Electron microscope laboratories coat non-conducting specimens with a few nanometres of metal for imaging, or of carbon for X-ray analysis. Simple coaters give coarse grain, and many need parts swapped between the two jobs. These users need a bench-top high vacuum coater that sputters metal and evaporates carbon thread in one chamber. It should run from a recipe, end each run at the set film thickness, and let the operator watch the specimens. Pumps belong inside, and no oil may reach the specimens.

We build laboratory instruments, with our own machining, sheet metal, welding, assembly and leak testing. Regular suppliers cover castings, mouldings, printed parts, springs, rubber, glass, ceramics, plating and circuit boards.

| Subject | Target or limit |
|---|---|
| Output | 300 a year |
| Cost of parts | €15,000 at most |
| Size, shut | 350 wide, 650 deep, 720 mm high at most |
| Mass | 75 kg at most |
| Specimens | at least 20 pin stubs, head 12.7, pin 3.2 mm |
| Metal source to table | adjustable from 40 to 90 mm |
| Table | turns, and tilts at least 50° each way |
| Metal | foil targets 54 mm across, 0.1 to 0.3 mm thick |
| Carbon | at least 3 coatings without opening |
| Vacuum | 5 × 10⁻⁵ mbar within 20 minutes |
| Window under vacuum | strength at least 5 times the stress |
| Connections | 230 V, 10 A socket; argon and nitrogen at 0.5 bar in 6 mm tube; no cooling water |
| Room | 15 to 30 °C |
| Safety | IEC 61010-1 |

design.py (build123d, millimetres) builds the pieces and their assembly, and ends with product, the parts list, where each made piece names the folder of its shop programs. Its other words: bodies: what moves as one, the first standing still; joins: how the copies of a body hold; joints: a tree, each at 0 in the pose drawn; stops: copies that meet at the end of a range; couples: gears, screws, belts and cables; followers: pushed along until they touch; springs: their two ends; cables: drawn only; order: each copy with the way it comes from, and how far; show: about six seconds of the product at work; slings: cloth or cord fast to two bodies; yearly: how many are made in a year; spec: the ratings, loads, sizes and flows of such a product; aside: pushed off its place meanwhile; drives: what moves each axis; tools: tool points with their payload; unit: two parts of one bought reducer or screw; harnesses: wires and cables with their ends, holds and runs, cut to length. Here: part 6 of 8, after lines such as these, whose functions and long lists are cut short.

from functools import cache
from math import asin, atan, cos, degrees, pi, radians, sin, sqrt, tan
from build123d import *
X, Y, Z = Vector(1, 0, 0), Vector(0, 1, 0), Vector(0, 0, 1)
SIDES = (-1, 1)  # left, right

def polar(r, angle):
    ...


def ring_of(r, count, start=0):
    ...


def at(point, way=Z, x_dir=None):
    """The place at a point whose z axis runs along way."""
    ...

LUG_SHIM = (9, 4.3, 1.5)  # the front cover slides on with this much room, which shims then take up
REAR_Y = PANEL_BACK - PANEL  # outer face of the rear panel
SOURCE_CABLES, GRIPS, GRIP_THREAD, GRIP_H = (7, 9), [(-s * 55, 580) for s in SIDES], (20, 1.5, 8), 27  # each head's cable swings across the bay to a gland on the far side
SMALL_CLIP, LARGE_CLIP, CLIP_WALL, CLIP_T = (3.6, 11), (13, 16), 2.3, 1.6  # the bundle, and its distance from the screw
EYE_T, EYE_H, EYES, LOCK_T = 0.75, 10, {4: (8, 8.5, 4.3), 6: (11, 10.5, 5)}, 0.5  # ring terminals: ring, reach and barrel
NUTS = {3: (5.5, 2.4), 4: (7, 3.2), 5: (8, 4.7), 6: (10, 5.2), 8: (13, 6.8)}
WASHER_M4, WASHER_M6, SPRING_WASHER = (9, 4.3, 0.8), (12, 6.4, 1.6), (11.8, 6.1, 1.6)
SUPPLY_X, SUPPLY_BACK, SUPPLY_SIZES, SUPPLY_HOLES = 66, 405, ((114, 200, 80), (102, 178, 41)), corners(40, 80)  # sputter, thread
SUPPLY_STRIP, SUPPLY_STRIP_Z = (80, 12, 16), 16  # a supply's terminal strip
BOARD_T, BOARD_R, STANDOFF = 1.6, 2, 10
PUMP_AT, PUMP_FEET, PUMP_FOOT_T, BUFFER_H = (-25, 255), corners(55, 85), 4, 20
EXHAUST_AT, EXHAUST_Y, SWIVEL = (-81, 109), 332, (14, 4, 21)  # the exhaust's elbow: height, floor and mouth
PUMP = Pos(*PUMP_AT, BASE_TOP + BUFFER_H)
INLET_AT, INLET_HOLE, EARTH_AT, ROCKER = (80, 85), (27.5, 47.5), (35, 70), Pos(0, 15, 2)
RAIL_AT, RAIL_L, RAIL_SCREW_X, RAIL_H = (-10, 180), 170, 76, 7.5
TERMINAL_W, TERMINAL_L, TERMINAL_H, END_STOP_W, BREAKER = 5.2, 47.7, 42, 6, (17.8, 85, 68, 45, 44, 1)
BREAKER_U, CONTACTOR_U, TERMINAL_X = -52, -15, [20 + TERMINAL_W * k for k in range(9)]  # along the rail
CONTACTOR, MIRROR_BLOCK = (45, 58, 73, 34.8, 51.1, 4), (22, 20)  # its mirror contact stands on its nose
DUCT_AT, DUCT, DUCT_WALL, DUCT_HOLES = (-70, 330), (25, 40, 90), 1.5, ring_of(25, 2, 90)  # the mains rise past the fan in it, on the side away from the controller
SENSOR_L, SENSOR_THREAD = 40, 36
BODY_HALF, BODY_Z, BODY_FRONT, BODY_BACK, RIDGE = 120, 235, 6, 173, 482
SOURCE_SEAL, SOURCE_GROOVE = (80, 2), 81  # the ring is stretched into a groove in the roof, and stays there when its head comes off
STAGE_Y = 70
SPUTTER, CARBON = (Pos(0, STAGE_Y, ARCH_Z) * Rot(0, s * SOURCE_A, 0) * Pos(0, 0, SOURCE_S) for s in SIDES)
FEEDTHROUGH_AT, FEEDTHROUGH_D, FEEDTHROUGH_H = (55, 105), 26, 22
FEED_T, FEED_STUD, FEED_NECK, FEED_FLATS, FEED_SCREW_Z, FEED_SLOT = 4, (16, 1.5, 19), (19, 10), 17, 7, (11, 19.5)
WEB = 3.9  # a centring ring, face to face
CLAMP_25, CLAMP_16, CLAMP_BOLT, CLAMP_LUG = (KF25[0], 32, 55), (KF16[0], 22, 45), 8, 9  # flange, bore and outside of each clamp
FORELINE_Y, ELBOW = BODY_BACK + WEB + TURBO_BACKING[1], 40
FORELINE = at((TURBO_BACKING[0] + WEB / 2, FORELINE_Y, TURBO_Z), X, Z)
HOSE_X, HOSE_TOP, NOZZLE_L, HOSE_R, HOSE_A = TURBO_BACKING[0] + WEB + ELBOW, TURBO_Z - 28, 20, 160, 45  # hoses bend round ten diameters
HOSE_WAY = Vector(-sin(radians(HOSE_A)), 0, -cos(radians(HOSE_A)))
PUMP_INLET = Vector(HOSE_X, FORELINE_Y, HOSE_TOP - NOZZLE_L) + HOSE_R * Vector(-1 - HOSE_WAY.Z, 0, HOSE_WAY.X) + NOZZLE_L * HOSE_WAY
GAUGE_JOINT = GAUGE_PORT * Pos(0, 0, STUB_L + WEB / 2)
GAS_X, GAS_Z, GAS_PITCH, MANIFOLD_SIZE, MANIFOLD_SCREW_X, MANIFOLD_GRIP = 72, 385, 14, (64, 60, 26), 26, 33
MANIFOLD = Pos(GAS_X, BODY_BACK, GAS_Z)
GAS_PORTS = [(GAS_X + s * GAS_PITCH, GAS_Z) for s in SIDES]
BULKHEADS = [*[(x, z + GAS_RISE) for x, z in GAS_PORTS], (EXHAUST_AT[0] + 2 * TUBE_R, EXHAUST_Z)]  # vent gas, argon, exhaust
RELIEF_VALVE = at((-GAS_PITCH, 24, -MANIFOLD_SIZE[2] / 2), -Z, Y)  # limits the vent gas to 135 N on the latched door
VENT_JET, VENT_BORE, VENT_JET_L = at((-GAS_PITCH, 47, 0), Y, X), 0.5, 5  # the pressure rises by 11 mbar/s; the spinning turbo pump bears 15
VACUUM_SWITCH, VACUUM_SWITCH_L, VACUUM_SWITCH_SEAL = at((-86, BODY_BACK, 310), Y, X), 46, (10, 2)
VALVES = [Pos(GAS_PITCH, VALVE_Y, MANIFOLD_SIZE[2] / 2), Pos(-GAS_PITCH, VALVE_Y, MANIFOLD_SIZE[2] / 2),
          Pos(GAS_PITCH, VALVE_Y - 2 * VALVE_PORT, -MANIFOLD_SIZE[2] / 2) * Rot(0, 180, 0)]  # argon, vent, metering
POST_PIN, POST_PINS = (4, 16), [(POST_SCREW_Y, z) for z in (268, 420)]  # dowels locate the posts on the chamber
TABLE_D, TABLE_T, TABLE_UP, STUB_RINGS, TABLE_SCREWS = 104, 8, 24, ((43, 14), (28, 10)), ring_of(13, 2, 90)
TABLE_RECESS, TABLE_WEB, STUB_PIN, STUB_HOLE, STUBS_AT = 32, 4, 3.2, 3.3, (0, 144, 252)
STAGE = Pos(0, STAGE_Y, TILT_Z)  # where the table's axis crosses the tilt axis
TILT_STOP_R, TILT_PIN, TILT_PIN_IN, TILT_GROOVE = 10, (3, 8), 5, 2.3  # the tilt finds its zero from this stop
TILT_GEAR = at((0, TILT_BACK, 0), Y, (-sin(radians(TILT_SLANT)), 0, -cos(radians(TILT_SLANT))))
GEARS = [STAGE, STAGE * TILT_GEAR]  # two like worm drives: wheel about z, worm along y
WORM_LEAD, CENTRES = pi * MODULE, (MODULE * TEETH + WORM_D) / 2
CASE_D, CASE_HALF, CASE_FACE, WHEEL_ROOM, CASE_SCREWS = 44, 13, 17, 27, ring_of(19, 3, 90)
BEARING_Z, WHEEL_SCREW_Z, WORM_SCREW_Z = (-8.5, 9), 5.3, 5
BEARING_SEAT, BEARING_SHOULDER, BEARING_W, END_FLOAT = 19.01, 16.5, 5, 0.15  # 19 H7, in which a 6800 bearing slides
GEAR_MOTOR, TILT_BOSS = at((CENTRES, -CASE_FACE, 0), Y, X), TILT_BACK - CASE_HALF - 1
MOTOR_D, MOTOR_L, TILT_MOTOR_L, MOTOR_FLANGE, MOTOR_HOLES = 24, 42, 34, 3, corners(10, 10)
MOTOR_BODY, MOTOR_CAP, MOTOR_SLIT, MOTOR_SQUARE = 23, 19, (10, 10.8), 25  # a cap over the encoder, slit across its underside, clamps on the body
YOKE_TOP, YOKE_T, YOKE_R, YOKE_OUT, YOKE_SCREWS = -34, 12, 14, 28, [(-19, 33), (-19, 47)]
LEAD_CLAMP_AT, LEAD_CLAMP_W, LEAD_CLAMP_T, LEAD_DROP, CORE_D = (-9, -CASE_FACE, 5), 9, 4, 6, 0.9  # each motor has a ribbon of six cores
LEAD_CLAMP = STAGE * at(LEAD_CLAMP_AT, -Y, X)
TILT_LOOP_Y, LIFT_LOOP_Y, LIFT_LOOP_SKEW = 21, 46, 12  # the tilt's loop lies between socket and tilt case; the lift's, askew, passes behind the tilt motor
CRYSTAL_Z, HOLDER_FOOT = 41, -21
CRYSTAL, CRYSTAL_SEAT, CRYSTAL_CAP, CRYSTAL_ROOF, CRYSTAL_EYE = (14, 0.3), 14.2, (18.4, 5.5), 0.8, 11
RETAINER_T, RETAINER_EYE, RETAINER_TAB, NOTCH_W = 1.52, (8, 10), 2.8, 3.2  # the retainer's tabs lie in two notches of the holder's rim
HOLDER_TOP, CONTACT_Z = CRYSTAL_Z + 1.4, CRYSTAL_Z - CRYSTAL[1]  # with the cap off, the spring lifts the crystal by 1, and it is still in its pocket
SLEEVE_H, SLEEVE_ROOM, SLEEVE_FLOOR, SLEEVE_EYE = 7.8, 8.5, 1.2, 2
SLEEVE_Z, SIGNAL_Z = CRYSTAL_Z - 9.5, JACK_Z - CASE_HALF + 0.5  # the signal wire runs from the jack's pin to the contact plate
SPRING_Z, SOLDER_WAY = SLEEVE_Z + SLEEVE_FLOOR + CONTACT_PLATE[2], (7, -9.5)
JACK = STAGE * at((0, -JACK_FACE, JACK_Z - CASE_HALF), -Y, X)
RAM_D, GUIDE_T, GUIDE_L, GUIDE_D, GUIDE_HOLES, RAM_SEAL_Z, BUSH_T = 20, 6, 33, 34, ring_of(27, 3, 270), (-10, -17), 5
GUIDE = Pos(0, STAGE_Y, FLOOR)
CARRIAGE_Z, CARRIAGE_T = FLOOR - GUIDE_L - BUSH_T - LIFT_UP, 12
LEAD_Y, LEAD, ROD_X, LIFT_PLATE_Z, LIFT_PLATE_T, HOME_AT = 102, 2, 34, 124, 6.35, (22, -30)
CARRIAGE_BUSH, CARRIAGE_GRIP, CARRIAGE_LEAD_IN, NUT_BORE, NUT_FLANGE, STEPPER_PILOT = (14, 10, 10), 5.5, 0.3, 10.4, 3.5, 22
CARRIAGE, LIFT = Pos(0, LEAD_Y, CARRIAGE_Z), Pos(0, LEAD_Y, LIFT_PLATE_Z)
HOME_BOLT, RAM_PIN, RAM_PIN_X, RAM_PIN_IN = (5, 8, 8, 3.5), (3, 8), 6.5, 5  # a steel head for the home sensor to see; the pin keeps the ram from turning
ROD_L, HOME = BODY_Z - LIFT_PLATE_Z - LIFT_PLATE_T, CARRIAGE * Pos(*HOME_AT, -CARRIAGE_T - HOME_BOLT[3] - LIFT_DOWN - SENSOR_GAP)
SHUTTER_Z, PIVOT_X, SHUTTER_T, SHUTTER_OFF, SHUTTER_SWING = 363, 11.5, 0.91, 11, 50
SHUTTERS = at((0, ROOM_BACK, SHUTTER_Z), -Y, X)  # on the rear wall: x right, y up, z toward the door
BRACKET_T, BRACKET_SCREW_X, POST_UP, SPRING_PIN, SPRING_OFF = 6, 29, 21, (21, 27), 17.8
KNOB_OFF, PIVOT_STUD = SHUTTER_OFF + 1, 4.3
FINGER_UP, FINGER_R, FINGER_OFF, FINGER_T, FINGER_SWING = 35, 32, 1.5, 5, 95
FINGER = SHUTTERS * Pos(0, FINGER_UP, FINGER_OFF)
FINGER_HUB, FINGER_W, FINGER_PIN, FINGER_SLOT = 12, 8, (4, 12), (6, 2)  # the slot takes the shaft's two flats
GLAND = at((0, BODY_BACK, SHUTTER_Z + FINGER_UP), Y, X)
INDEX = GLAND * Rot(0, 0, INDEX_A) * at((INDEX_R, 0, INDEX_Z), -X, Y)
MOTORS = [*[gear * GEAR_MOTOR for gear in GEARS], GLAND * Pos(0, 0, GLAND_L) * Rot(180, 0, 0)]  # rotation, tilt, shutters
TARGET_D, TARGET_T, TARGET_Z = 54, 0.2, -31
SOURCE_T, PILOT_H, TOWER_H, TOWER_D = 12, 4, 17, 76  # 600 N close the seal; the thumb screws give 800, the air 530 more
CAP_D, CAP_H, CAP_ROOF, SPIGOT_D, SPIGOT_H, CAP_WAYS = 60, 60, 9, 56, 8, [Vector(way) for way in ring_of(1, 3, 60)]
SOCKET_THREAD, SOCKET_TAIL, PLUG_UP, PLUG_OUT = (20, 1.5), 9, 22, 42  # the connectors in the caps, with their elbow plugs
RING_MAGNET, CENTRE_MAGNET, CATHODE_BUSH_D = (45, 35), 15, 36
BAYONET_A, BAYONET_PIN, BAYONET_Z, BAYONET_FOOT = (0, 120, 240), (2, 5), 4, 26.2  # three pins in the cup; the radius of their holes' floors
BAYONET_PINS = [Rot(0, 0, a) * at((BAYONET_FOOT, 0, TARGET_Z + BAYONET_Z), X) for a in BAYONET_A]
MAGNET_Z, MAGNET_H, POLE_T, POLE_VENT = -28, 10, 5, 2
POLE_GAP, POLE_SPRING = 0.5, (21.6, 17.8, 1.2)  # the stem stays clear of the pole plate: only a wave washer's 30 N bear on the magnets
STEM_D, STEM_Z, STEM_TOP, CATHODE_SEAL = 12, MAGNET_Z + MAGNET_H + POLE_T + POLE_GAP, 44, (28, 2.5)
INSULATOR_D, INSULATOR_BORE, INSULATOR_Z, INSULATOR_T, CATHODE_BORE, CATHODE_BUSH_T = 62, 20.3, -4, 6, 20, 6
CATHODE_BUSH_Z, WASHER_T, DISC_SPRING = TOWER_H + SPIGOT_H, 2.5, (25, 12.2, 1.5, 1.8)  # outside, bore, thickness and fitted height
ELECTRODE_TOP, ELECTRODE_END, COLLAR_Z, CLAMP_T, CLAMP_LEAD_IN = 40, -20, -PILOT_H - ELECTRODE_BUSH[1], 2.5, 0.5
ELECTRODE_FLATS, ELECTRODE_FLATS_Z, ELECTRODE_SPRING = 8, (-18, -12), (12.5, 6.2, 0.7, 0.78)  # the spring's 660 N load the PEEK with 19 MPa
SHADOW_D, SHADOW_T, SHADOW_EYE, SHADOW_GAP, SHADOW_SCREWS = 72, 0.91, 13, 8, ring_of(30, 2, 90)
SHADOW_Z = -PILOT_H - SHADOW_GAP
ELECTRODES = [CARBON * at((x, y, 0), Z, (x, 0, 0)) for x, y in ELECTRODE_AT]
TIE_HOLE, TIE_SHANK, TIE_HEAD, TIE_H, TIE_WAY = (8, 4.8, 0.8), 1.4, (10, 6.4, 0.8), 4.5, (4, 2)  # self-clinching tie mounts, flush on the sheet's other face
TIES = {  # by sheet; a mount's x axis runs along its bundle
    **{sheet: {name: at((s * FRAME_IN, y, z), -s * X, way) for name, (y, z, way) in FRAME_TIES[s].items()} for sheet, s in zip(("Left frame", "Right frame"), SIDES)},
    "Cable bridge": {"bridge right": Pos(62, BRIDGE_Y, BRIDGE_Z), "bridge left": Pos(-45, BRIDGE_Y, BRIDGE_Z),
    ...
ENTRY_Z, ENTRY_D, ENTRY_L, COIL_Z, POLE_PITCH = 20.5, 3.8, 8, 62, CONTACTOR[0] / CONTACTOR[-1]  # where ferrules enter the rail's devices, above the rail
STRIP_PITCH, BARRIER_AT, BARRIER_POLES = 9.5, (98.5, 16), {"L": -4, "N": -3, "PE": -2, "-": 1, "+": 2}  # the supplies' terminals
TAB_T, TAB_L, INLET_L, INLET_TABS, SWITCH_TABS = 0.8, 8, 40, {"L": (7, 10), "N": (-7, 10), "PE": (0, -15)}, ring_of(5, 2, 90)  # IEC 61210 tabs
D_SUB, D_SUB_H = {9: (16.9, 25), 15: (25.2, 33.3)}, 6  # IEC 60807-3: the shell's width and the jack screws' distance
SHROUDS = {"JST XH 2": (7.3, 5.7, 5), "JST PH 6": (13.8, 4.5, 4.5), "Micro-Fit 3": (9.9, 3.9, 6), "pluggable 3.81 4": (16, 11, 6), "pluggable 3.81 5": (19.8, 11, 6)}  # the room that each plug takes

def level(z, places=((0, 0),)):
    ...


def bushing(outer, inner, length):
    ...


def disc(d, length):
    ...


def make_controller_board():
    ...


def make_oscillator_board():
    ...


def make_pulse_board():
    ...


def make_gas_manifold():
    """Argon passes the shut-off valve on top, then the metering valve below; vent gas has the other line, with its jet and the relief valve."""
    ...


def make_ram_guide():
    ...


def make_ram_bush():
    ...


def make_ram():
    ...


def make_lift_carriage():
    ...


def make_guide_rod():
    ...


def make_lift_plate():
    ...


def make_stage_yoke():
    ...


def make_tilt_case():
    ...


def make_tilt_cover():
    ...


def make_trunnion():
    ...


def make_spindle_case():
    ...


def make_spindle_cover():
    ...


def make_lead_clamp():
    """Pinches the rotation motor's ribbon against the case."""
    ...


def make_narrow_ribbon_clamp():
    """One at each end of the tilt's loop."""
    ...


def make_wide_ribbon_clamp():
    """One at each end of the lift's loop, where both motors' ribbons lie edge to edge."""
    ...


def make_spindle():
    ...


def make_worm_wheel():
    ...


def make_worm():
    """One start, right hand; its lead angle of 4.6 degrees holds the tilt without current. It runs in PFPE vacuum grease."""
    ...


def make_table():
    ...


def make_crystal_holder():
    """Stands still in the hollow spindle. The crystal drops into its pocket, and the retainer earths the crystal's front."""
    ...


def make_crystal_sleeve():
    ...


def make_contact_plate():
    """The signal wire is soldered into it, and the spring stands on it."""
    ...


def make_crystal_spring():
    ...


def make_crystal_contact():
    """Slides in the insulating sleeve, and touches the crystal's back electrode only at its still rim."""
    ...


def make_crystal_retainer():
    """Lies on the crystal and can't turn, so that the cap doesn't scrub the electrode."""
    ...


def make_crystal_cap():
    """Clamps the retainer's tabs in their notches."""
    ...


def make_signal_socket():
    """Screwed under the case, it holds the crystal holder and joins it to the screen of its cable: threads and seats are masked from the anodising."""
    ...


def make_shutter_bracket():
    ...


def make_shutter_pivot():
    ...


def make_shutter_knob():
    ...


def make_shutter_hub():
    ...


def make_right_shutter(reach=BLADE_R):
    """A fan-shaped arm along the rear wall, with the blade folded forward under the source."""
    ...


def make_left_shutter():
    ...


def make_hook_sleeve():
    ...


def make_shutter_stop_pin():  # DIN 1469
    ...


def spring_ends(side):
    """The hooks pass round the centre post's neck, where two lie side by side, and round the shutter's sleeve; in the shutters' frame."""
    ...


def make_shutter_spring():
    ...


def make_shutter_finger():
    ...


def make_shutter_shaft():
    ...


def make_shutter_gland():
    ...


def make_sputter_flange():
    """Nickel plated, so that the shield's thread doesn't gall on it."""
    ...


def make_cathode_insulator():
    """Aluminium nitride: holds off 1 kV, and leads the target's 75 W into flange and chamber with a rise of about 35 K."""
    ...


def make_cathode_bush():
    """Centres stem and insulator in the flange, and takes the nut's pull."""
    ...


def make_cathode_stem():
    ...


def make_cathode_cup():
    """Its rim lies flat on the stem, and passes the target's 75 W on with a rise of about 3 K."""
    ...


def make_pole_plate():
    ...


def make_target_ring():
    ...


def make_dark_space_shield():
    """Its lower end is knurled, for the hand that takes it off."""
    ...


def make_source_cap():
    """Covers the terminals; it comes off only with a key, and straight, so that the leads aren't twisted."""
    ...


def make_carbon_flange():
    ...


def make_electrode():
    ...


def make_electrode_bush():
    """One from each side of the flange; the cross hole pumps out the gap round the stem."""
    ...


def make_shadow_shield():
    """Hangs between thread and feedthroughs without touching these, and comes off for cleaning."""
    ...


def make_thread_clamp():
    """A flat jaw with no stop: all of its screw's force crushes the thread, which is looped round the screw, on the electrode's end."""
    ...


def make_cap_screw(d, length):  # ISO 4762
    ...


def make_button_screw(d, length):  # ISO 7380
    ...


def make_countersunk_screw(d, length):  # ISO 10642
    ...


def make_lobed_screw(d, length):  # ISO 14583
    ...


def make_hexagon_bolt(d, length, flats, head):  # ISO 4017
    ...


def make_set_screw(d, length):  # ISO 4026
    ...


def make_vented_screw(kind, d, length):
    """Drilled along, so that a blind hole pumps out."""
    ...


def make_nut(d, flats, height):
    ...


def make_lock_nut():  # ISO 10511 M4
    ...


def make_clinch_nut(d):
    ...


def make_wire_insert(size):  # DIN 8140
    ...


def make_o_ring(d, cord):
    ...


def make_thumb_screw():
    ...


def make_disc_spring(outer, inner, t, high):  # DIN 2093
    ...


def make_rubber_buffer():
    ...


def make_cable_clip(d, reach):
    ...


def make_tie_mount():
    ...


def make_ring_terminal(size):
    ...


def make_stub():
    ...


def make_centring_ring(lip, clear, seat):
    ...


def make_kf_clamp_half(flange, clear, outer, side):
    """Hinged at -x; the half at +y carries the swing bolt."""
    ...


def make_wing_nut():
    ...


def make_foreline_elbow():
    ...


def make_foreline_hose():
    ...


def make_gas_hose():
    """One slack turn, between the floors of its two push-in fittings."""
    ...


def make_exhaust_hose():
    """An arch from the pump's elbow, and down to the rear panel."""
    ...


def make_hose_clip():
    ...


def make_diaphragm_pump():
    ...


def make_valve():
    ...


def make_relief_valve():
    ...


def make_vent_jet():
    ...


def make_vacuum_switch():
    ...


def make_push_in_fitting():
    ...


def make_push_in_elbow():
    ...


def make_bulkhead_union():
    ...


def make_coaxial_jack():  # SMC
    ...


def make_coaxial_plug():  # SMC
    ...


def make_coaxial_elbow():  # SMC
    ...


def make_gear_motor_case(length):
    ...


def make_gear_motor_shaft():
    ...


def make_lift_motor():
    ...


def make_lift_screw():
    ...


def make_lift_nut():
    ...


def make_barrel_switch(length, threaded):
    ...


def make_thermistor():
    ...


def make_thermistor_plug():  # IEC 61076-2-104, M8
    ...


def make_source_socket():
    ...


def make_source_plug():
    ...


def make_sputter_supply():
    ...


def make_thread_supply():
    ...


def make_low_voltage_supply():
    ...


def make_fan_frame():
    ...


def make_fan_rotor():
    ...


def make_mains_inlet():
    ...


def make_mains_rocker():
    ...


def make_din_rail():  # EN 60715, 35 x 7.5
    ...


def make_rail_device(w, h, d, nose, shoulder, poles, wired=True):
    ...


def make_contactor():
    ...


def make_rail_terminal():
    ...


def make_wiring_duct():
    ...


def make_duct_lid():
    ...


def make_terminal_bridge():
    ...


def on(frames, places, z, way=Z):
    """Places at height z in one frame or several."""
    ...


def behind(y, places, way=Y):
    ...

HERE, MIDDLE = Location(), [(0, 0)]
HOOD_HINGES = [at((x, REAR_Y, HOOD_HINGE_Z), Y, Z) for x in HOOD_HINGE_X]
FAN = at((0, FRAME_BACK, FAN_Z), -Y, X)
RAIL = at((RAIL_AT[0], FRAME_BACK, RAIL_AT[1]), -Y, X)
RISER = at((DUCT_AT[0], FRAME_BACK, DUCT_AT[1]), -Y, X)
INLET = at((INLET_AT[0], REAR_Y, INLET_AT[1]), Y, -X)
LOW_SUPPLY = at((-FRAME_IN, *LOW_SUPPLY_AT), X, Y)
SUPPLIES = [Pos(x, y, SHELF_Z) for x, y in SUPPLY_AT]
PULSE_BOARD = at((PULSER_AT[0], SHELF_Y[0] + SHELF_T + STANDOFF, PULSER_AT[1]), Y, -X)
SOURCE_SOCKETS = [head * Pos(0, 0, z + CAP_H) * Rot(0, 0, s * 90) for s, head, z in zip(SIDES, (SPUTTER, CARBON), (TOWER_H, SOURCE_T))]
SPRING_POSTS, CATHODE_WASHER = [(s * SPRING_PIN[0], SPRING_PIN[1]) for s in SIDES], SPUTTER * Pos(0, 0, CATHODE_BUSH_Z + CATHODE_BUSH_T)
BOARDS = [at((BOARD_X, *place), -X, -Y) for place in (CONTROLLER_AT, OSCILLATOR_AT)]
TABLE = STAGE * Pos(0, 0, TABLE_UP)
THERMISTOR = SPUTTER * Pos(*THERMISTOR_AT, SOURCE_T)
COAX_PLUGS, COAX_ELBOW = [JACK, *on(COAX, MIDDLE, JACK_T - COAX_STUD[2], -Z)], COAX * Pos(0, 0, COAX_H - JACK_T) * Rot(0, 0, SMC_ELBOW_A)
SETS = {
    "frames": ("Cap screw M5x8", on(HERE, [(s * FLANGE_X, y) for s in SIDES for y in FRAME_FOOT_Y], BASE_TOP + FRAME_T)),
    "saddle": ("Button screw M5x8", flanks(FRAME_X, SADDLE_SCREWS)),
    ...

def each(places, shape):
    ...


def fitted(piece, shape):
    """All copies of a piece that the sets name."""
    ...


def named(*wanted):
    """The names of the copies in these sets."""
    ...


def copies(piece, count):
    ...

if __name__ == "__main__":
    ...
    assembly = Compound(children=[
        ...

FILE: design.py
        FORELINE * make_centring_ring(17, 15, 18),  # Centring ring KF16-1
        FORELINE * make_o_ring(18, 5),  # Centring seal KF16-1
        FORELINE * make_kf_clamp_half(*CLAMP_16, 1),  # Clamp KF16 bolt half-1
        FORELINE * make_kf_clamp_half(*CLAMP_16, -1),  # Clamp KF16 nut half-1
        *each([joint * at((clamp[2] / 2 + CLAMP_BOLT, -CLAMP_LUG, 0), -Y, X) for joint, clamp in ((GAUGE_JOINT, CLAMP_25), (FORELINE, CLAMP_16))], make_wing_nut()),  # Wing nut
        FORELINE * Pos(0, 0, WEB / 2) * make_foreline_elbow(),  # Foreline elbow-1
        Pos(0, FORELINE_Y, 0) * make_foreline_hose(),  # Foreline hose-1
        *each([Pos(HOSE_X, FORELINE_Y, HOSE_TOP - NOZZLE_L / 2), at(PUMP_INLET - NOZZLE_L / 2 * HOSE_WAY, HOSE_WAY, Y)], make_hose_clip()),  # Hose clip
        PUMP * make_diaphragm_pump(),  # Diaphragm pump-1
        *each(on(PUMP, PUMP_FEET, -BUFFER_H), make_rubber_buffer()),  # Pump mount
        MANIFOLD * make_gas_manifold(),  # Gas manifold-1
        *each([MANIFOLD * valve for valve in VALVES[:2]], make_valve()),  # Solenoid valve
        MANIFOLD * VALVES[2] * make_valve(),  # Metering valve-1
        MANIFOLD * RELIEF_VALVE * make_relief_valve(),  # Relief valve-1
        MANIFOLD * VENT_JET * make_vent_jet(),  # Vent jet-1
        VACUUM_SWITCH * make_vacuum_switch(),  # Vacuum switch-1
        *each(behind(BODY_BACK + MANIFOLD_SIZE[1], GAS_PORTS), make_push_in_fitting()),  # Gas fitting
        at((EXHAUST_AT[0], EXHAUST_Y, EXHAUST_AT[1]), Y, Z) * make_push_in_elbow(),  # Exhaust elbow-1
        *each(behind(REAR_Y, BULKHEADS), make_bulkhead_union()),  # Bulkhead union
        *each([Pos(x, 0, z) for x, z in GAS_PORTS], make_gas_hose()),  # Gas hose
        HERE * make_exhaust_hose(),  # Exhaust hose-1

        GUIDE * make_ram_guide(),  # Ram guide-1
        *each([GUIDE * Pos(0, 0, GUIDE_T), GUIDE * at((0, 0, -GUIDE_L), -Z)], make_ram_bush()),  # Ram bush
        Pos(0, STAGE_Y, CARRIAGE_Z) * make_ram(),  # Ram-1
        CARRIAGE * make_lift_carriage(),  # Lift carriage-1
        Pos(RAM_PIN_X, STAGE_Y, CARRIAGE_Z + RAM_PIN_IN - RAM_PIN[1]) * disc(*RAM_PIN),  # Ram pin-1
        CARRIAGE * at((*HOME_AT, -CARRIAGE_T), -Z) * make_hexagon_bolt(*HOME_BOLT),  # Home bolt-1
        *each(on(CARRIAGE, ring_of(ROD_X, 2), 1 - CARRIAGE_T), bushing(*CARRIAGE_BUSH)),  # Carriage bush
        *each(on(LIFT, ring_of(ROD_X, 2), LIFT_PLATE_T), make_guide_rod()),  # Guide rod
        LIFT * make_lift_plate(),  # Lift plate-1
        LIFT * make_lift_motor(),  # Lift motor-1
        LIFT * make_lift_screw(),  # Lift screw-1
        CARRIAGE * make_lift_nut(),  # Lift nut-1
        HOME * make_barrel_switch(SENSOR_L, SENSOR_THREAD),  # Home sensor-1
        STAGE * Pos(0, 0, YOKE_TOP) * make_stage_yoke(),  # Stage yoke-1
        STAGE * make_tilt_case(),  # Tilt case-1
        GEARS[1] * make_tilt_cover(),  # Tilt cover-1
        GEARS[1] * make_trunnion(),  # Trunnion-1
        STAGE * make_spindle_case(),  # Spindle case-1
        STAGE * at((0, TILT_BOSS - TILT_PIN_IN, -TILT_STOP_R), Y) * disc(*TILT_PIN),  # Tilt stop pin-1
        STAGE * make_spindle_cover(),  # Spindle cover-1
        LEAD_CLAMP * make_lead_clamp(),  # Lead clamp-1
        *fitted("Narrow ribbon clamp", make_narrow_ribbon_clamp()),  # Narrow ribbon clamp
        *fitted("Wide ribbon clamp", make_wide_ribbon_clamp()),  # Wide ribbon clamp
        STAGE * make_spindle(),  # Spindle-1
        *each([gear * Pos(0, 0, z) for gear in GEARS for z in BEARING_Z], bushing(12.9, 10, BEARING_W)),  # Bearing inner ring
        *each([gear * Pos(0, 0, z) for gear in GEARS for z in BEARING_Z], bushing(19, 13, BEARING_W)),  # Bearing outer ring
        *each(GEARS, make_worm_wheel()),  # Worm wheel
        *each(MOTORS[:2], make_worm()),  # Worm
        MOTORS[0] * make_gear_motor_case(MOTOR_L),  # Rotation motor-1
        MOTORS[0] * make_gear_motor_shaft(),  # Rotation motor shaft-1
        MOTORS[1] * make_gear_motor_case(TILT_MOTOR_L),  # Tilt motor-1
        MOTORS[1] * make_gear_motor_shaft(),  # Tilt motor shaft-1
        TABLE * make_table(),  # Table-1
        *each(on(TABLE, [polar(STUB_RINGS[1][0], a) for a in STUBS_AT], TABLE_T), make_stub()),  # Specimen stub
        STAGE * make_crystal_holder(),  # Crystal holder-1

        STAGE * Pos(0, 0, SIGNAL_Z) * bushing(2.9, 1, SLEEVE_Z - SIGNAL_Z),  # Signal tube-1
        STAGE * Pos(0, 0, SLEEVE_Z) * make_crystal_sleeve(),  # Crystal sleeve-1
        STAGE * Pos(0, 0, SLEEVE_Z + SLEEVE_FLOOR) * make_contact_plate(),  # Contact plate-1
        STAGE * Pos(0, 0, SPRING_Z) * make_crystal_spring(),  # Crystal spring-1
        STAGE * Pos(0, 0, CONTACT_Z) * make_crystal_contact(),  # Crystal contact-1
        STAGE * Pos(0, 0, CONTACT_Z) * disc(*CRYSTAL),  # Crystal-1
        STAGE * Pos(0, 0, CRYSTAL_Z) * make_crystal_retainer(),  # Crystal retainer-1
        STAGE * Pos(0, 0, CRYSTAL_Z + RETAINER_T) * make_crystal_cap(),  # Crystal cap-1
        STAGE * Pos(0, 0, -CASE_HALF) * make_signal_socket(),  # Signal socket-1
        JACK * make_coaxial_jack(),  # Coaxial jack-1
        *each(COAX_PLUGS, make_coaxial_plug()),  # Coaxial plug
        COAX_ELBOW * make_coaxial_elbow(),  # Coaxial elbow plug-1

        SHUTTERS * make_shutter_bracket(),  # Shutter bracket-1
        *each(on(SHUTTERS, ring_of(PIVOT_X, 2, 180), 0), make_shutter_pivot()),  # Shutter pivot
        *each(on(SHUTTERS, ring_of(PIVOT_X, 2, 180), SHUTTER_OFF, -Z), make_shutter_hub()),  # Shutter hub
        *each(on(SHUTTERS, ring_of(PIVOT_X, 2, 180), KNOB_OFF), make_shutter_knob()),  # Shutter knob
        SHUTTERS * Pos(-PIVOT_X, 0, SHUTTER_OFF) * make_left_shutter(),  # Left shutter-1
        SHUTTERS * Pos(PIVOT_X, 0, SHUTTER_OFF) * make_right_shutter(),  # Right shutter-1
        *each(on(SHUTTERS, SPRING_POSTS, SHUTTER_OFF + SHUTTER_T), make_hook_sleeve()),  # Hook sleeve
        SHUTTERS * Pos(0, POST_UP, 0) * make_shutter_stop_pin(),  # Shutter stop pin-1
        *each([SHUTTERS * at(start, end - start) for start, end in map(spring_ends, SIDES)], make_shutter_spring()),  # Shutter spring
        FINGER * make_shutter_finger(),  # Shutter finger-1
        FINGER * Pos(0, FINGER_R, 0) * disc(*FINGER_PIN),  # Finger pin-1
        GLAND * make_shutter_shaft(),  # Shutter shaft-1
        GLAND * make_shutter_gland(),  # Shutter gland-1
        INDEX * make_barrel_switch(SENSOR_L, SENSOR_THREAD),  # Index sensor-1
        MOTORS[2] * make_gear_motor_case(MOTOR_L),  # Shutter motor-1
        MOTORS[2] * make_gear_motor_shaft(),  # Shutter motor shaft-1

        SPUTTER * make_sputter_flange(),  # Sputter flange-1
        SPUTTER * Pos(0, 0, INSULATOR_Z) * make_cathode_insulator(),  # Cathode insulator-1
        SPUTTER * Pos(0, 0, CATHODE_BUSH_Z) * make_cathode_bush(),  # Cathode bush-1
        CATHODE_WASHER * bushing(24, 13, WASHER_T),  # Cathode washer-1
        CATHODE_WASHER * Pos(0, 0, WASHER_T) * make_disc_spring(*DISC_SPRING),  # Disc spring-1
        SPUTTER * make_cathode_stem(),  # Cathode stem-1
        SPUTTER * make_cathode_cup(),  # Cathode cup-1
        *each([SPUTTER * pin for pin in BAYONET_PINS], disc(*BAYONET_PIN)),  # Bayonet pin
        SPUTTER * Pos(0, 0, MAGNET_Z + MAGNET_H) * make_pole_plate(),  # Pole plate-1
        SPUTTER * Pos(0, 0, STEM_Z - POLE_SPRING[2]) * bushing(*POLE_SPRING),  # Wave washer-1
        SPUTTER * Pos(0, 0, MAGNET_Z) * bushing(*RING_MAGNET, MAGNET_H),  # Ring magnet-1
        SPUTTER * Pos(0, 0, MAGNET_Z) * disc(CENTRE_MAGNET, MAGNET_H),  # Centre magnet-1
        SPUTTER * Pos(0, 0, TARGET_Z) * disc(TARGET_D, TARGET_T),  # Target-1
        SPUTTER * Pos(0, 0, TARGET_Z) * make_target_ring(),  # Target ring-1
        SPUTTER * make_dark_space_shield(),  # Dark space shield-1
        THERMISTOR * make_thermistor(),  # Thermistor-1
        THERMISTOR * make_thermistor_plug(),  # Thermistor plug-1
        CARBON * make_carbon_flange(),  # Carbon flange-1
        *each(ELECTRODES, make_electrode()),  # Electrode
        *each(on(ELECTRODES, MIDDLE, -PILOT_H, -Z) + on(ELECTRODES, MIDDLE, SOURCE_T + SPIGOT_H), make_electrode_bush()),  # Electrode bush
        *each(on(CARBON, SHADOW_SCREWS, SHADOW_Z), bushing(6, 3.2, SHADOW_GAP)),  # Shield spacer
        CARBON * Pos(0, 0, SHADOW_Z) * make_shadow_shield(),  # Shadow shield-1
        *each(on(ELECTRODES, MIDDLE, ELECTRODE_END), make_thread_clamp()),  # Thread clamp
        *each([SPUTTER * Pos(0, 0, TOWER_H), CARBON * Pos(0, 0, SOURCE_T)], make_source_cap()),  # Source cap
        SOURCE_SOCKETS[0] * make_source_socket(),  # High voltage connector-1
        SOURCE_SOCKETS[1] * make_source_socket(),  # Thread connector-1
        SOURCE_SOCKETS[0] * make_source_plug(),  # High voltage plug-1
        SOURCE_SOCKETS[1] * make_source_plug(),  # Thread plug-1

        SUPPLIES[0] * make_sputter_supply(),  # Sputter supply-1
        SUPPLIES[1] * make_thread_supply(),  # Thread supply-1
        LOW_SUPPLY * make_low_voltage_supply(),  # Low voltage supply-1
        BOARDS[0] * make_controller_board(),  # Controller board-1
        BOARDS[1] * make_oscillator_board(),  # Oscillator board-1
        PULSE_BOARD * make_pulse_board(),  # Pulse board-1
        FAN * make_fan_frame(),  # Fan frame-1
        FAN * make_fan_rotor(),  # Fan rotor-1
        INLET * make_mains_inlet(),  # Mains inlet-1
        INLET * ROCKER * make_mains_rocker(),  # Mains rocker-1
        RAIL * make_din_rail(),  # Mounting rail-1
        RAIL * Pos(BREAKER_U, 0, RAIL_H) * make_rail_device(*BREAKER),  # Circuit breaker-1
        RAIL * Pos(CONTACTOR_U, 0, RAIL_H) * make_contactor(),  # Contactor-1
        *each([RAIL * Pos(x, 0, RAIL_H) for x in TERMINAL_X[:4]], make_rail_terminal()),  # Rail terminal
        *each([RAIL * Pos(x, 0, RAIL_H) for x in TERMINAL_X[4:]], make_rail_terminal()),  # Earth terminal
        *each([RAIL * Pos(x + TERMINAL_W / 2, 0, RAIL_H + TERMINAL_H) for x in TERMINAL_X[:4:2]], make_terminal_bridge()),  # Terminal bridge
        *each([RAIL * Pos(x + s * (TERMINAL_W + END_STOP_W) / 2, 0, RAIL_H) for s, x in zip(SIDES, (TERMINAL_X[0], TERMINAL_X[-1]))], make_rail_device(END_STOP_W, 45, 35, 28, 25, 1, wired=False)),  # Rail end stop
        RISER * make_wiring_duct(),  # Wiring duct-1
        RISER * Pos(0, 0, DUCT[1]) * make_duct_lid(),  # Duct lid-1

        *fitted("Button screw M3x6", make_button_screw(3, 6)),  # Button screw M3x6
        *fitted("Button screw M3x8", make_button_screw(3, 8)),  # Button screw M3x8
        *fitted("Button screw M4x10", make_button_screw(4, 10)),  # Button screw M4x10
        *fitted("Button screw M4x35", make_button_screw(4, 35)),  # Button screw M4x35
        *fitted("Button screw M4x6", make_button_screw(4, 6)),  # Button screw M4x6
        *fitted("Button screw M4x8", make_button_screw(4, 8)),  # Button screw M4x8
        *fitted("Button screw M5x10", make_button_screw(5, 10)),  # Button screw M5x10
        *fitted("Button screw M5x8", make_button_screw(5, 8)),  # Button screw M5x8
        *fitted("Cable gland nut", make_nut(GRIP_THREAD[0], 26, 6)),  # Cable gland nut
        *fitted("Cap screw M2x6", make_cap_screw(2, 6)),  # Cap screw M2x6
        *fitted("Cap screw M3x10", make_cap_screw(3, 10)),  # Cap screw M3x10
        *fitted("Cap screw M3x8", make_cap_screw(3, 8)),  # Cap screw M3x8
        *fitted("Cap screw M4x12", make_cap_screw(4, 12)),  # Cap screw M4x12
        *fitted("Cap screw M4x20", make_cap_screw(4, 20)),  # Cap screw M4x20
        *fitted("Cap screw M4x25", make_cap_screw(4, 25)),  # Cap screw M4x25
        *fitted("Cap screw M4x40", make_cap_screw(4, 40)),  # Cap screw M4x40
        *fitted("Cap screw M5x16", make_cap_screw(5, 16)),  # Cap screw M5x16
        *fitted("Cap screw M5x25", make_cap_screw(5, 25)),  # Cap screw M5x25
        *fitted("Cap screw M5x8", make_cap_screw(5, 8)),  # Cap screw M5x8
        *fitted("Cap screw M6x12", make_cap_screw(6, 12)),  # Cap screw M6x12
        *fitted("Cap screw M6x16", make_cap_screw(6, 16)),  # Cap screw M6x16
        *fitted("Clinch nut M4", make_clinch_nut(4)),  # Clinch nut M4
        *fitted("Clinch nut M5", make_clinch_nut(5)),  # Clinch nut M5
        *fitted("Countersunk screw M4x16", make_countersunk_screw(4, 16)),  # Countersunk screw M4x16
        *fitted("Countersunk screw M6x16", make_countersunk_screw(6, 16)),  # Countersunk screw M6x16
        *fitted("Cover screw", make_cap_screw(3, 8)),  # Cover screw
        *fitted("Earth stud", make_button_screw(4, 16)),  # Earth stud
        *fitted("Electrode disc spring", make_disc_spring(*ELECTRODE_SPRING)),  # Electrode disc spring
        *fitted("Large cable clip", make_cable_clip(*LARGE_CLIP)),  # Large cable clip
        *fitted("Lead clamp screw", make_cap_screw(3, 8)),  # Lead clamp screw
        *fitted("Lock nut M4", make_lock_nut()),  # Lock nut M4
        *fitted("Lug shim", bushing(*LUG_SHIM)),  # Lug shim
        *fitted("Nut M3", make_nut(3, *NUTS[3])),  # Nut M3
        *fitted("Nut M4", make_nut(4, *NUTS[4])),  # Nut M4
        *fitted("Nut M5", make_nut(5, *NUTS[5])),  # Nut M5
        *fitted("Nut M6", make_nut(6, *NUTS[6])),  # Nut M6
        *fitted("Nut M8", make_nut(8, *NUTS[8])),  # Nut M8
        *fitted("O-ring 10x2", make_o_ring(10, 2)),  # O-ring 10x2
        *fitted("O-ring 16x2", make_o_ring(16, 2)),  # O-ring 16x2
        *fitted("O-ring 18x2", make_o_ring(18, 2)),  # O-ring 18x2
        *fitted("O-ring 19.5x2.5", make_o_ring(19.5, 2.5)),  # O-ring 19.5x2.5
        *fitted("O-ring 28x2.5", make_o_ring(28, 2.5)),  # O-ring 28x2.5
        *fitted("O-ring 29.5x2.5", make_o_ring(29.5, 2.5)),  # O-ring 29.5x2.5
        *fitted("O-ring 3x1", make_o_ring(3, 1)),  # O-ring 3x1
        *fitted("O-ring 5.3x1.5", make_o_ring(5.3, 1.5)),  # O-ring 5.3x1.5
        *fitted("O-ring 53x3", make_o_ring(53, 3)),  # O-ring 53x3
        *fitted("O-ring 5x2", make_o_ring(5, 2)),  # O-ring 5x2
        *fitted("O-ring 6x2", make_o_ring(6, 2)),  # O-ring 6x2
        *fitted("O-ring 80x2", make_o_ring(*SOURCE_SEAL)),  # O-ring 80x2
        *fitted("O-ring 9.5x2", make_o_ring(9.5, 2)),  # O-ring 9.5x2
        *fitted("Panel nut", make_nut(12, 17, 4)),  # Panel nut
        *fitted("Post pin", disc(*POST_PIN)),  # Post pin
        *fitted("Ring terminal M4", make_ring_terminal(4)),  # Ring terminal M4
        *fitted("Ring terminal M6", make_ring_terminal(6)),  # Ring terminal M6
        *fitted("Set screw M3x4", make_set_screw(3, 4)),  # Set screw M3x4
        *fitted("Small cable clip", make_cable_clip(*SMALL_CLIP)),  # Small cable clip
        *fitted("Spring lock washer", bushing(*SPRING_WASHER)),  # Spring lock washer
        *fitted("Standoff", make_nut(3, 5.5, STANDOFF)),  # Standoff
        *fitted("Thin nut M12", make_nut(12, 18, 6)),  # Thin nut M12
        *fitted("Thin nut M8x1", make_nut(8, 13, 4)),  # Thin nut M8x1
        *fitted("Thread clamp screw", make_vented_screw(make_lobed_screw, 3, 8)),  # Thread clamp screw
        *fitted("Thumb screw", make_thumb_screw()),  # Thumb screw
        *fitted("Tie mount", make_tie_mount()),  # Tie mount
        *fitted("Toothed lock washer", bushing(8, 4.3, LOCK_T)),  # Toothed lock washer
        *fitted("Vented button screw M3x6", make_vented_screw(make_button_screw, 3, 6)),  # Vented button screw M3x6
        *fitted("Vented cap screw M2x6", make_vented_screw(make_cap_screw, 2, 6)),  # Vented cap screw M2x6
        *fitted("Vented cap screw M3x10", make_vented_screw(make_cap_screw, 3, 10)),  # Vented cap screw M3x10
        *fitted("Vented cap screw M3x16", make_vented_screw(make_cap_screw, 3, 16)),  # Vented cap screw M3x16
        *fitted("Vented cap screw M3x8", make_vented_screw(make_cap_screw, 3, 8)),  # Vented cap screw M3x8
        *fitted("Vented cap screw M4x12", make_vented_screw(make_cap_screw, 4, 12)),  # Vented cap screw M4x12
        *fitted("Vented countersunk screw M3x8", make_vented_screw(make_countersunk_screw, 3, 8)),  # Vented countersunk screw M3x8
        *fitted("Washer M4", bushing(*WASHER_M4)),  # Washer M4
        *fitted("Washer M6", bushing(*WASHER_M6)),  # Washer M6
        *fitted("Wire insert M3", make_wire_insert(3)),  # Wire insert M3
        *fitted("Wire insert M5", make_wire_insert(5)),  # Wire insert M5
    ])


# ---------------------------------------------------------------- product
AL, AL_SHEET, STEEL, STEEL_SHEET, STAINLESS = "aluminium 6061-T6", "aluminium 5052-H32", "mild steel S235", "steel DC01", "stainless steel 304"
WHITE, GREY, BLACK = "#f3f3f1 paint", "#d2d2d2 paint", "#262626 anodised"


def made(material, finish, *names, **more):
    return {name: {"folder": name.lower().replace(" ", "_"), "material": material, "finish": finish, **more} for name in names}


def bought(what, material, finish, grams, **more):
    return {"bought": what, "material": material, "finish": finish, "grams": grams, **more}


def thread(male, d, pitch, z0, z1, places=((0, 0),)):
    return [{"male": male, "d": d, "pitch": pitch, "from": [x, y, z0], "to": [x, y, z1]} for x, y in places]


def standard_parts():
    """Screws, nuts and O-rings carry their size in their name."""
    norms = {"Cap screw": "ISO4762", "Button screw": "ISO7380", "Countersunk screw": "ISO10642", "Set screw": "ISO4026", "Nut": "ISO4032", "Thin nut": "ISO4035",
             "Lock nut": "ISO10511", "Washer": "ISO7089", "Clinch nut": "CLINCH", "O-ring": "ORING"}
    pieces = {}
    for name, _ in SETS.values():
        kind, _, size = name.rpartition(" ")
        vented, kind = kind.startswith("Vented"), kind.removeprefix("Vented ").capitalize()
        if kind in norms:
            material, finish = ("rubber FKM", "black rubber") if kind == "O-ring" else (STAINLESS, "stainless")
            pieces[name] = {"bought": f"{norms[kind]} {size}" + " vented" * vented, "material": material, "finish": finish}
    return pieces


def spot(frame, x=0, y=0, z=0):
    return [round(v, 3) for v in (frame * Pos(x, y, z)).position]


def axis(frame, way=Z):
    return [round(v, 6) for v in (frame * Pos(way)).position - frame.position]


def put(names, way=None, travel=40, **more):
    step = {"put": [names] if isinstance(names, str) else names, **more}
    return step if way is None else {**step, "from": list(way), "travel": travel}


def fit(*keys, travel=None, back=False, out=None):
    """Steps that bring in sets along their own axes, one for each way; out leads on from there into the open."""
    steps = []
    for key in keys:
        ways, length = {}, SETS[key][0].rpartition("x")[2]
        far = travel or (float(length) + 3 if length[0].isdigit() else 24)
        for name, place in zip(named(key), SETS[key][1]):
            ways.setdefault(tuple(axis(place, -Z if back else Z)), []).append(name)
        steps += [put(names, path=[[far * v for v in way], out]) if out else put(names, way, far) for way, names in ways.items()]
    return steps


def group(name, *steps):
    return {"group": name, "steps": list(steps)}


def bearing(k):
    return [f"Bearing inner ring-{k}", f"Bearing outer ring-{k}"]


def clamped(size, joint, k):
    return [put(f"Clamp {size} bolt half-1", axis(joint, Y), 25), put(f"Clamp {size} nut half-1", axis(joint, -Y), 25), put(f"Wing nut-{k}", axis(joint, -Y), 16)]


def capped(name, k, socket, way):
    """The socket goes into the cap, and the cap onto its head once the leads are on."""
    return [group(f"{name} cap", put(f"Source cap-{k}"), put(socket, way)), put(f"@{name} cap", way), *fit(f"{name} cap")]


def worm_motor(k, name):
    """The worm goes on its motor, and both into the case."""
    way = MOTORS[k - 1]
    return [group(f"motor {k}", put([f"{name} motor-1", f"{name} motor shaft-1"]), put(f"Worm-{k}", axis(way), 25), *fit(f"motor shaft {k}")),
            put(f"@motor {k}", axis(way, -Z), 30), *fit(f"motor {k}")]


def hinge(name, base, moves, frame, way=Z, **more):
    return {"name": name, "type": "hinge", "on": base, "moves": moves, "at": spot(frame), "axis": axis(frame, way), **more}


SOURCE_PLUGS = (("High voltage", "high voltage", "leading earth contact, 3 kV"), ("Thread", "5-pole power", "30 A"))
RAM_SET = ["Ram-1", "Ram pin-1", "Lift carriage-1", "Home bolt-1", *copies("Carriage bush", 2), "Lift nut-1", *named("ram", "lift nut")]
HOOD_WELD_STUDS = ["Hood earth stud-1", *copies("Strap stud", 2), *copies("Actuator stud", 2)]
HOOD_SET = ["Hood skin-1", "Left hood cheek-1", "Right hood cheek-1", *copies("Hood rib", 2), "Hood bar-1", *copies("Hood hinge flap", len(HOOD_HINGES)), "Hood actuator-1",
            *HOOD_WELD_STUDS, *named("hinge flaps", "strap washers", "strap nuts", "hood washer", "hood eye", "hood eye nut", "actuator washers", "actuator nuts")]
RAIL_DEVICES = ["Circuit breaker-1", "Contactor-1", *copies("Rail terminal", 4), *copies("Earth terminal", 5), *copies("Rail end stop", 2)]
DOORWARD = [0, -170, 0]
UP_SPUTTER, DOWN_SPUTTER, UP_CARBON, DOWN_CARBON = axis(SPUTTER), axis(SPUTTER, -Z), axis(CARBON), axis(CARBON, -Z)


# ---------------------------------------------------------------- wiring
# Supplies. 230 V 4 A: inlet (filter, switch, fuse), C6 breaker, terminals 1 and 2 (live), 3 and 4 (neutral). From these: the low voltage supply, and through
#   the contactor the sputter supply (1000 V 150 mA) and the thread supply (12 to 30 V), which the pulse board switches to one span at a time:
#   30 A at most, for a tenth of the time, which warms the wires as 9.5 A would.
# Earth: inlet to its own stud, then terminal 5; from terminals 5 to 9 the chamber, which is also the plasma's return, the three supplies and the hood.
#   The sputter head is earthed through the screen of its cable and the plug's leading contact. All that goes to a head has a plug there.
# 24 V 14.6 A: low voltage supply to the controller board. Its outputs: turbo drive 4.6 A (fuse 7.5 A), diaphragm pump 2.7 A (fuse 4 A), and behind a fuse of 5 A
#   the lift stepper 1.3 A, tilt motor 0.12 A and rotation motor 0.32 A (through the stage feedthrough) and shutter motor 0.19 A, each held to that by its bridge,
#   three valves 0.2 A each, fan, lamp, screen, and the set values of both source supplies.
#   Its inputs: gauge, home and index sensor, both sources' currents, the sputter head's thermistor, the motors' encoders, and the crystal through the oscillator board.
# Interlock: two channels, each with a 100 mA fuse, a contact of the hood switch, one of the door switch and a relay on the controller. Either relay drops
#   the stage and shutter motors and the contactor with both source supplies; the controller compares the channels and the contactor's mirror contact,
#   and starts again only on command. Apart from these, the vacuum switch lies in the sputter supply's enable line.
CONNECTORS = {"Controller": ("power turbo backing programming shutter stage lift argon vent metering lamp fan guards contactor mirror gauge thermistor home index "
                             "oscillator screen sputter vacuum thread").split(),  # each board's J1 onward
              "Pulse": ["plus", "supply", "minus", "controller", "trim"], "Oscillator": ["controller", "crystal"]}
MOUNTS = {name: (copy, place) for sheet, places in TIES.items() for copy, (name, place) in zip(named(f"{sheet} ties"), places.items())}
CORE_COLOURS = "white brown green yellow grey pink blue red".split()  # DIN 47100
M12_COLOURS = "brown blue white green pink yellow black grey red violet grey-pink red-blue".split()
LIVE, NEUTRAL, EARTH, GUARD = "1 mm2 brown", "1 mm2 blue", "1.5 mm2 green-yellow", "AWG24 yellow"
LABEL, PULSE_AMPS = "a printed sleeve with the header's name, and a branch cut to reach it", 9.5


def end(copy, by, place, **more):
    """The wires leave along the place's z axis, and stand side by side along its x axis."""
    return {"on": copy, "by": by, "at": spot(place), "out": axis(place), "row": axis(place, X), **more}


def plugged(copy, by, place, **more):
    """A plug in the socket that stands at this place."""
    return end(copy, by, place * Pos(0, 0, D_SUB_H if by.startswith("D-sub") else SHROUDS[by][2] + 1), **more)


def header(board, name, **more):
    return {"board": f"{board} board-1", "ref": f"J{CONNECTORS[board].index(name) + 1}", **more}


def headers(*names, **more):
    return {name: header("Controller", name, keyed=LABEL, **more) for name in names}


def inline(by, point, way, mate, **more):
    return {"by": by, "at": list(point), "out": list(way), "row": list(X), "mates": mate, **more}


def on_rail(copy, u, v, z=ENTRY_Z, **more):
    """Ferrules in a device on the rail: from above if v is positive, else from below."""
    return end(copy, "ferrule", RAIL * at((u, v, RAIL_H + z), v * Y, X), **more)


def terminal(k, side):
    return on_rail(f"Rail terminal-{k}" if k < 5 else f"Earth terminal-{k - 4}", TERMINAL_X[k - 1], side * TERMINAL_L / 2)


def pole(k, side):
    return on_rail("Contactor-1", CONTACTOR_U + POLE_PITCH * (k - 2.5), side * CONTACTOR[1] / 2)


def breaker(side):
    return on_rail("Circuit breaker-1", BREAKER_U, side * BREAKER[1] / 2)


def inlet(tab):
    return end("Mains inlet-1", "spade 6.3", INLET * at((*INLET_TABS[tab], -INLET_L), -Z, X))


def mains_strip(k, copy, **more):
    return end(copy, "ferrule", SUPPLIES[k] * at((0, SUPPLY_SIZES[k][1] / 2 + SUPPLY_STRIP[1], SUPPLY_STRIP_Z), Y, X), pitch=STRIP_PITCH, **more)


def forks(*poles):
    """Fork terminals on the low voltage supply."""
    pins = {name: spot(LOW_SUPPLY, BARRIER_AT[0], STRIP_PITCH * BARRIER_POLES[name], BARRIER_AT[1]) for name in poles}
    return {"on": "Low voltage supply-1", "by": "fork", "at": [sum(v) / len(v) for v in zip(*pins.values())], "out": list(Y), "row": list(X), "pins": pins}


def eye(copy, key, k=0, size=4, **more):
    """A ring terminal of that set; the wire leaves its barrel."""
    return end(copy, f"ring M{size}", SETS[key][1][k] * Pos(EYES[size][1], 0, EYE_H), drawn=named(key)[k], **more)


def ties(bundles):
    """Cable ties on these mounts, round bundles so thick."""
    return {name: {"tie": MOUNTS[name][0], "at": spot(MOUNTS[name][1], z=TIE_H + d / 2), "along": axis(MOUNTS[name][1], X)} for name, d in bundles.items()}


def gripped(copy, place, way=Z, **more):
    return {"by": copy, "at": spot(place), "along": axis(place, way), **more}


def clipped(copy, place, size):
    return gripped(copy, place * Pos(-size[1], 0, size[0] / 2 + CLIP_WALL), Y, after=copy)


def breakout(point, way):
    return {"at": list(point), "along": list(way)}


def covered(cover, *via, **more):
    return {"via": list(via), "cover": cover, **more}


def cable(kind, d, start, finish, *cores):
    """Each core is a net, a colour and its amps, and its two pins if these aren't its own number."""
    return {"kind": kind, "d": d, "from": start, "to": finish, "cores": [[net, *map(str, pins or (k, k)), colour, amps] for k, (net, colour, amps, *pins) in enumerate(cores, 1)]}


def encoded(net, amps, colours):
    """The six cores of a gear motor with its encoder."""
    return list(zip((f"{net}_2", f"{net}_1", "ENCODERS", "GND", f"{net}_A", f"{net}_B"), colours, (amps, amps, 0.02, 0.02, 0.01, 0.01)))


def sensor_lead(name):
    return cable("3x0.34 cable", 4, name, f"{name} sensor", ("+24V", "brown", 0.01), ("GND", "blue", 0.01), (f"{name.upper()}_24V", "black", 0.01))


def switch_wires(*nets):
    return [[net, f"switch.{k}", f"plug.{k}", f"AWG26 {colour}", 0.01] for k, (net, colour) in enumerate(zip(nets, CORE_COLOURS), 1)]

def crystal_lead(start, finish):
    return cable("RG178 PTFE coax, white", 1.8, start, finish, ("CRYSTAL", "white", 0.001), ("GND", "screen", 0.001))


def folded(start, finish, *points):
    """A ribbon that is bent or creased at these points, which give its length."""
    return covered("bonded", start, 0, *points, finish, dressed=True)


def cup(k, copy, r, angle):
    """A solder cup of a head's socket."""
    head, foot = ((SPUTTER, TOWER_H), (CARBON, SOURCE_T))[k]
    return end(copy, "solder", head * at((*polar(r, angle), foot + CAP_H - SOCKET_TAIL), -Z, X))


def looped(head, z, *angles):
    """Points round the inside of a head's cap."""
    return [spot(head, *polar(SPIGOT_D / 2 - 5, angle), z) for angle in angles]


def link(name, after, start, finish, via, net, size, amps, holds=None):
    """A single wire."""
    return {"name": name, "after": after, "ends": {"a": start, "b": finish}, "holds": holds or {}, "runs": [["a", *via, "b"]], "wires": [[net, "a.1", "b.1", size, amps]]}


PANEL_WIRED, SHELF_WIRED, HEADS_ON, PANEL_ON = "Mains inlet-1", "Cable gland nut-2", "Thread plug-1", "@rear panel"
FEED_PAIR, DOOR_PAIR, HOOD_PAIR = (-100, 440, 100), (-122, 210, 345), (112, 340, 566)  # inline plugs, each at a window of its frame
FOLD_GAP, FOLD_Z, BACK_FOLD, FLOOR_FOLD_X, RIBBON_UP = 1.6, -15, (-23.5, 56.5), -22, 2  # a crease needs so much room beside a face; the liner slides in under the ribbon
FLANK_X, HEAD_X, FACE_Y, LEAD_Z = -YOKE_OUT - FOLD_GAP, -CASE_D / 2 - FOLD_GAP, -CASE_FACE - CORE_D / 2, LEAD_CLAMP_AT[2] - LEAD_DROP
TILT_LEAD, TABLE_LEAD = (TILT_GEAR * GEAR_MOTOR * Pos(0, 0, -9)).position + Y * MOTOR_BODY / 2, Vector(CENTRES - MOTOR_BODY / 2, -CASE_FACE - 12, LEAD_Z)  # where the ribbons leave the motors
CAP_FOLDS = [(0, FEED_SLOT[1] - 2), (-FEEDTHROUGH_D / 2 - 1, FEED_SLOT[1] - 2), (-FEEDTHROUGH_D / 2 - 1, RIBBON_UP), (FLOOR_FOLD_X, RIBBON_UP)]
FLOOR_FOLDS = [((FEEDTHROUGH_AT[0] + FLOOR_FOLD_X + YOKE_OUT) / cos(radians(LIFT_LOOP_SKEW)), RIBBON_UP), (50, RIBBON_UP), (38, CORE_D / 2)]
FLANK_FOLDS = [(x, LIFT_LOOP_Y, z) for x, z in ((-YOKE_OUT - CORE_D / 2, FOLD_Z - 6), (FLANK_X, FOLD_Z - 3.5), (FLANK_X, FOLD_Z))]
TILT_FOLDS = [(x, BACK_FOLD[1], z) for x, z in ((FLANK_X, FOLD_Z), (BACK_FOLD[0], FOLD_Z), (BACK_FOLD[0], TILT_LEAD.Z), (TILT_LEAD.X, TILT_LEAD.Z))]
YOKE_FOLDS = [(FLANK_X, TILT_LOOP_Y, z) for z in (FOLD_Z, YOKE_TOP + CORE_D / 2)]
HEAD_FOLDS = [(HEAD_X, TILT_LOOP_Y, -CASE_HALF - CORE_D / 2), *level(LEAD_Z, [(HEAD_X, TILT_LOOP_Y), (HEAD_X, -8), (-16.5, FACE_Y)])]
TABLE_FOLDS = level(LEAD_Z, [(0, FACE_Y), (0, TABLE_LEAD.Y)])
HARNESSES = [
    # The rear panel is wired on the bench. Ahead of the terminals live and neutral are 1.5 mm2, behind them 1 mm2; each clamp takes one ferrule.
    link("Inlet live", PANEL_WIRED, inlet("L"), breaker(-1), [130, [55, 388, 97], [10, 425, 100], "live", 68], "L", "1.5 mm2 brown", 4, ties({"live": 3})),
    link("Inlet neutral", PANEL_WIRED, inlet("N"), terminal(4, 1), [118, [87, 392, 115], [88, 425, 145], "neutral", 120, [78, 425, 216], [45, 410, 226]], "N", "1.5 mm2 blue", 4, ties({"neutral": 3})),
    link("Inlet earth", PANEL_WIRED, inlet("PE"), eye("Earth stud-1", "inlet eye"), [100, [62, 380, 70]], "PE", EARTH, 0),
    link("Rail earth", PANEL_WIRED, eye("Earth stud-1", "rail eye"), terminal(5, -1), [82, [34, 421, 100]], "PE", EARTH, 0),
    link("Breaker link", PANEL_WIRED, breaker(1), terminal(1, 1), [110, [-50, 412, 240], [-5, 410, 230]], "L1", "1.5 mm2 brown", 4),
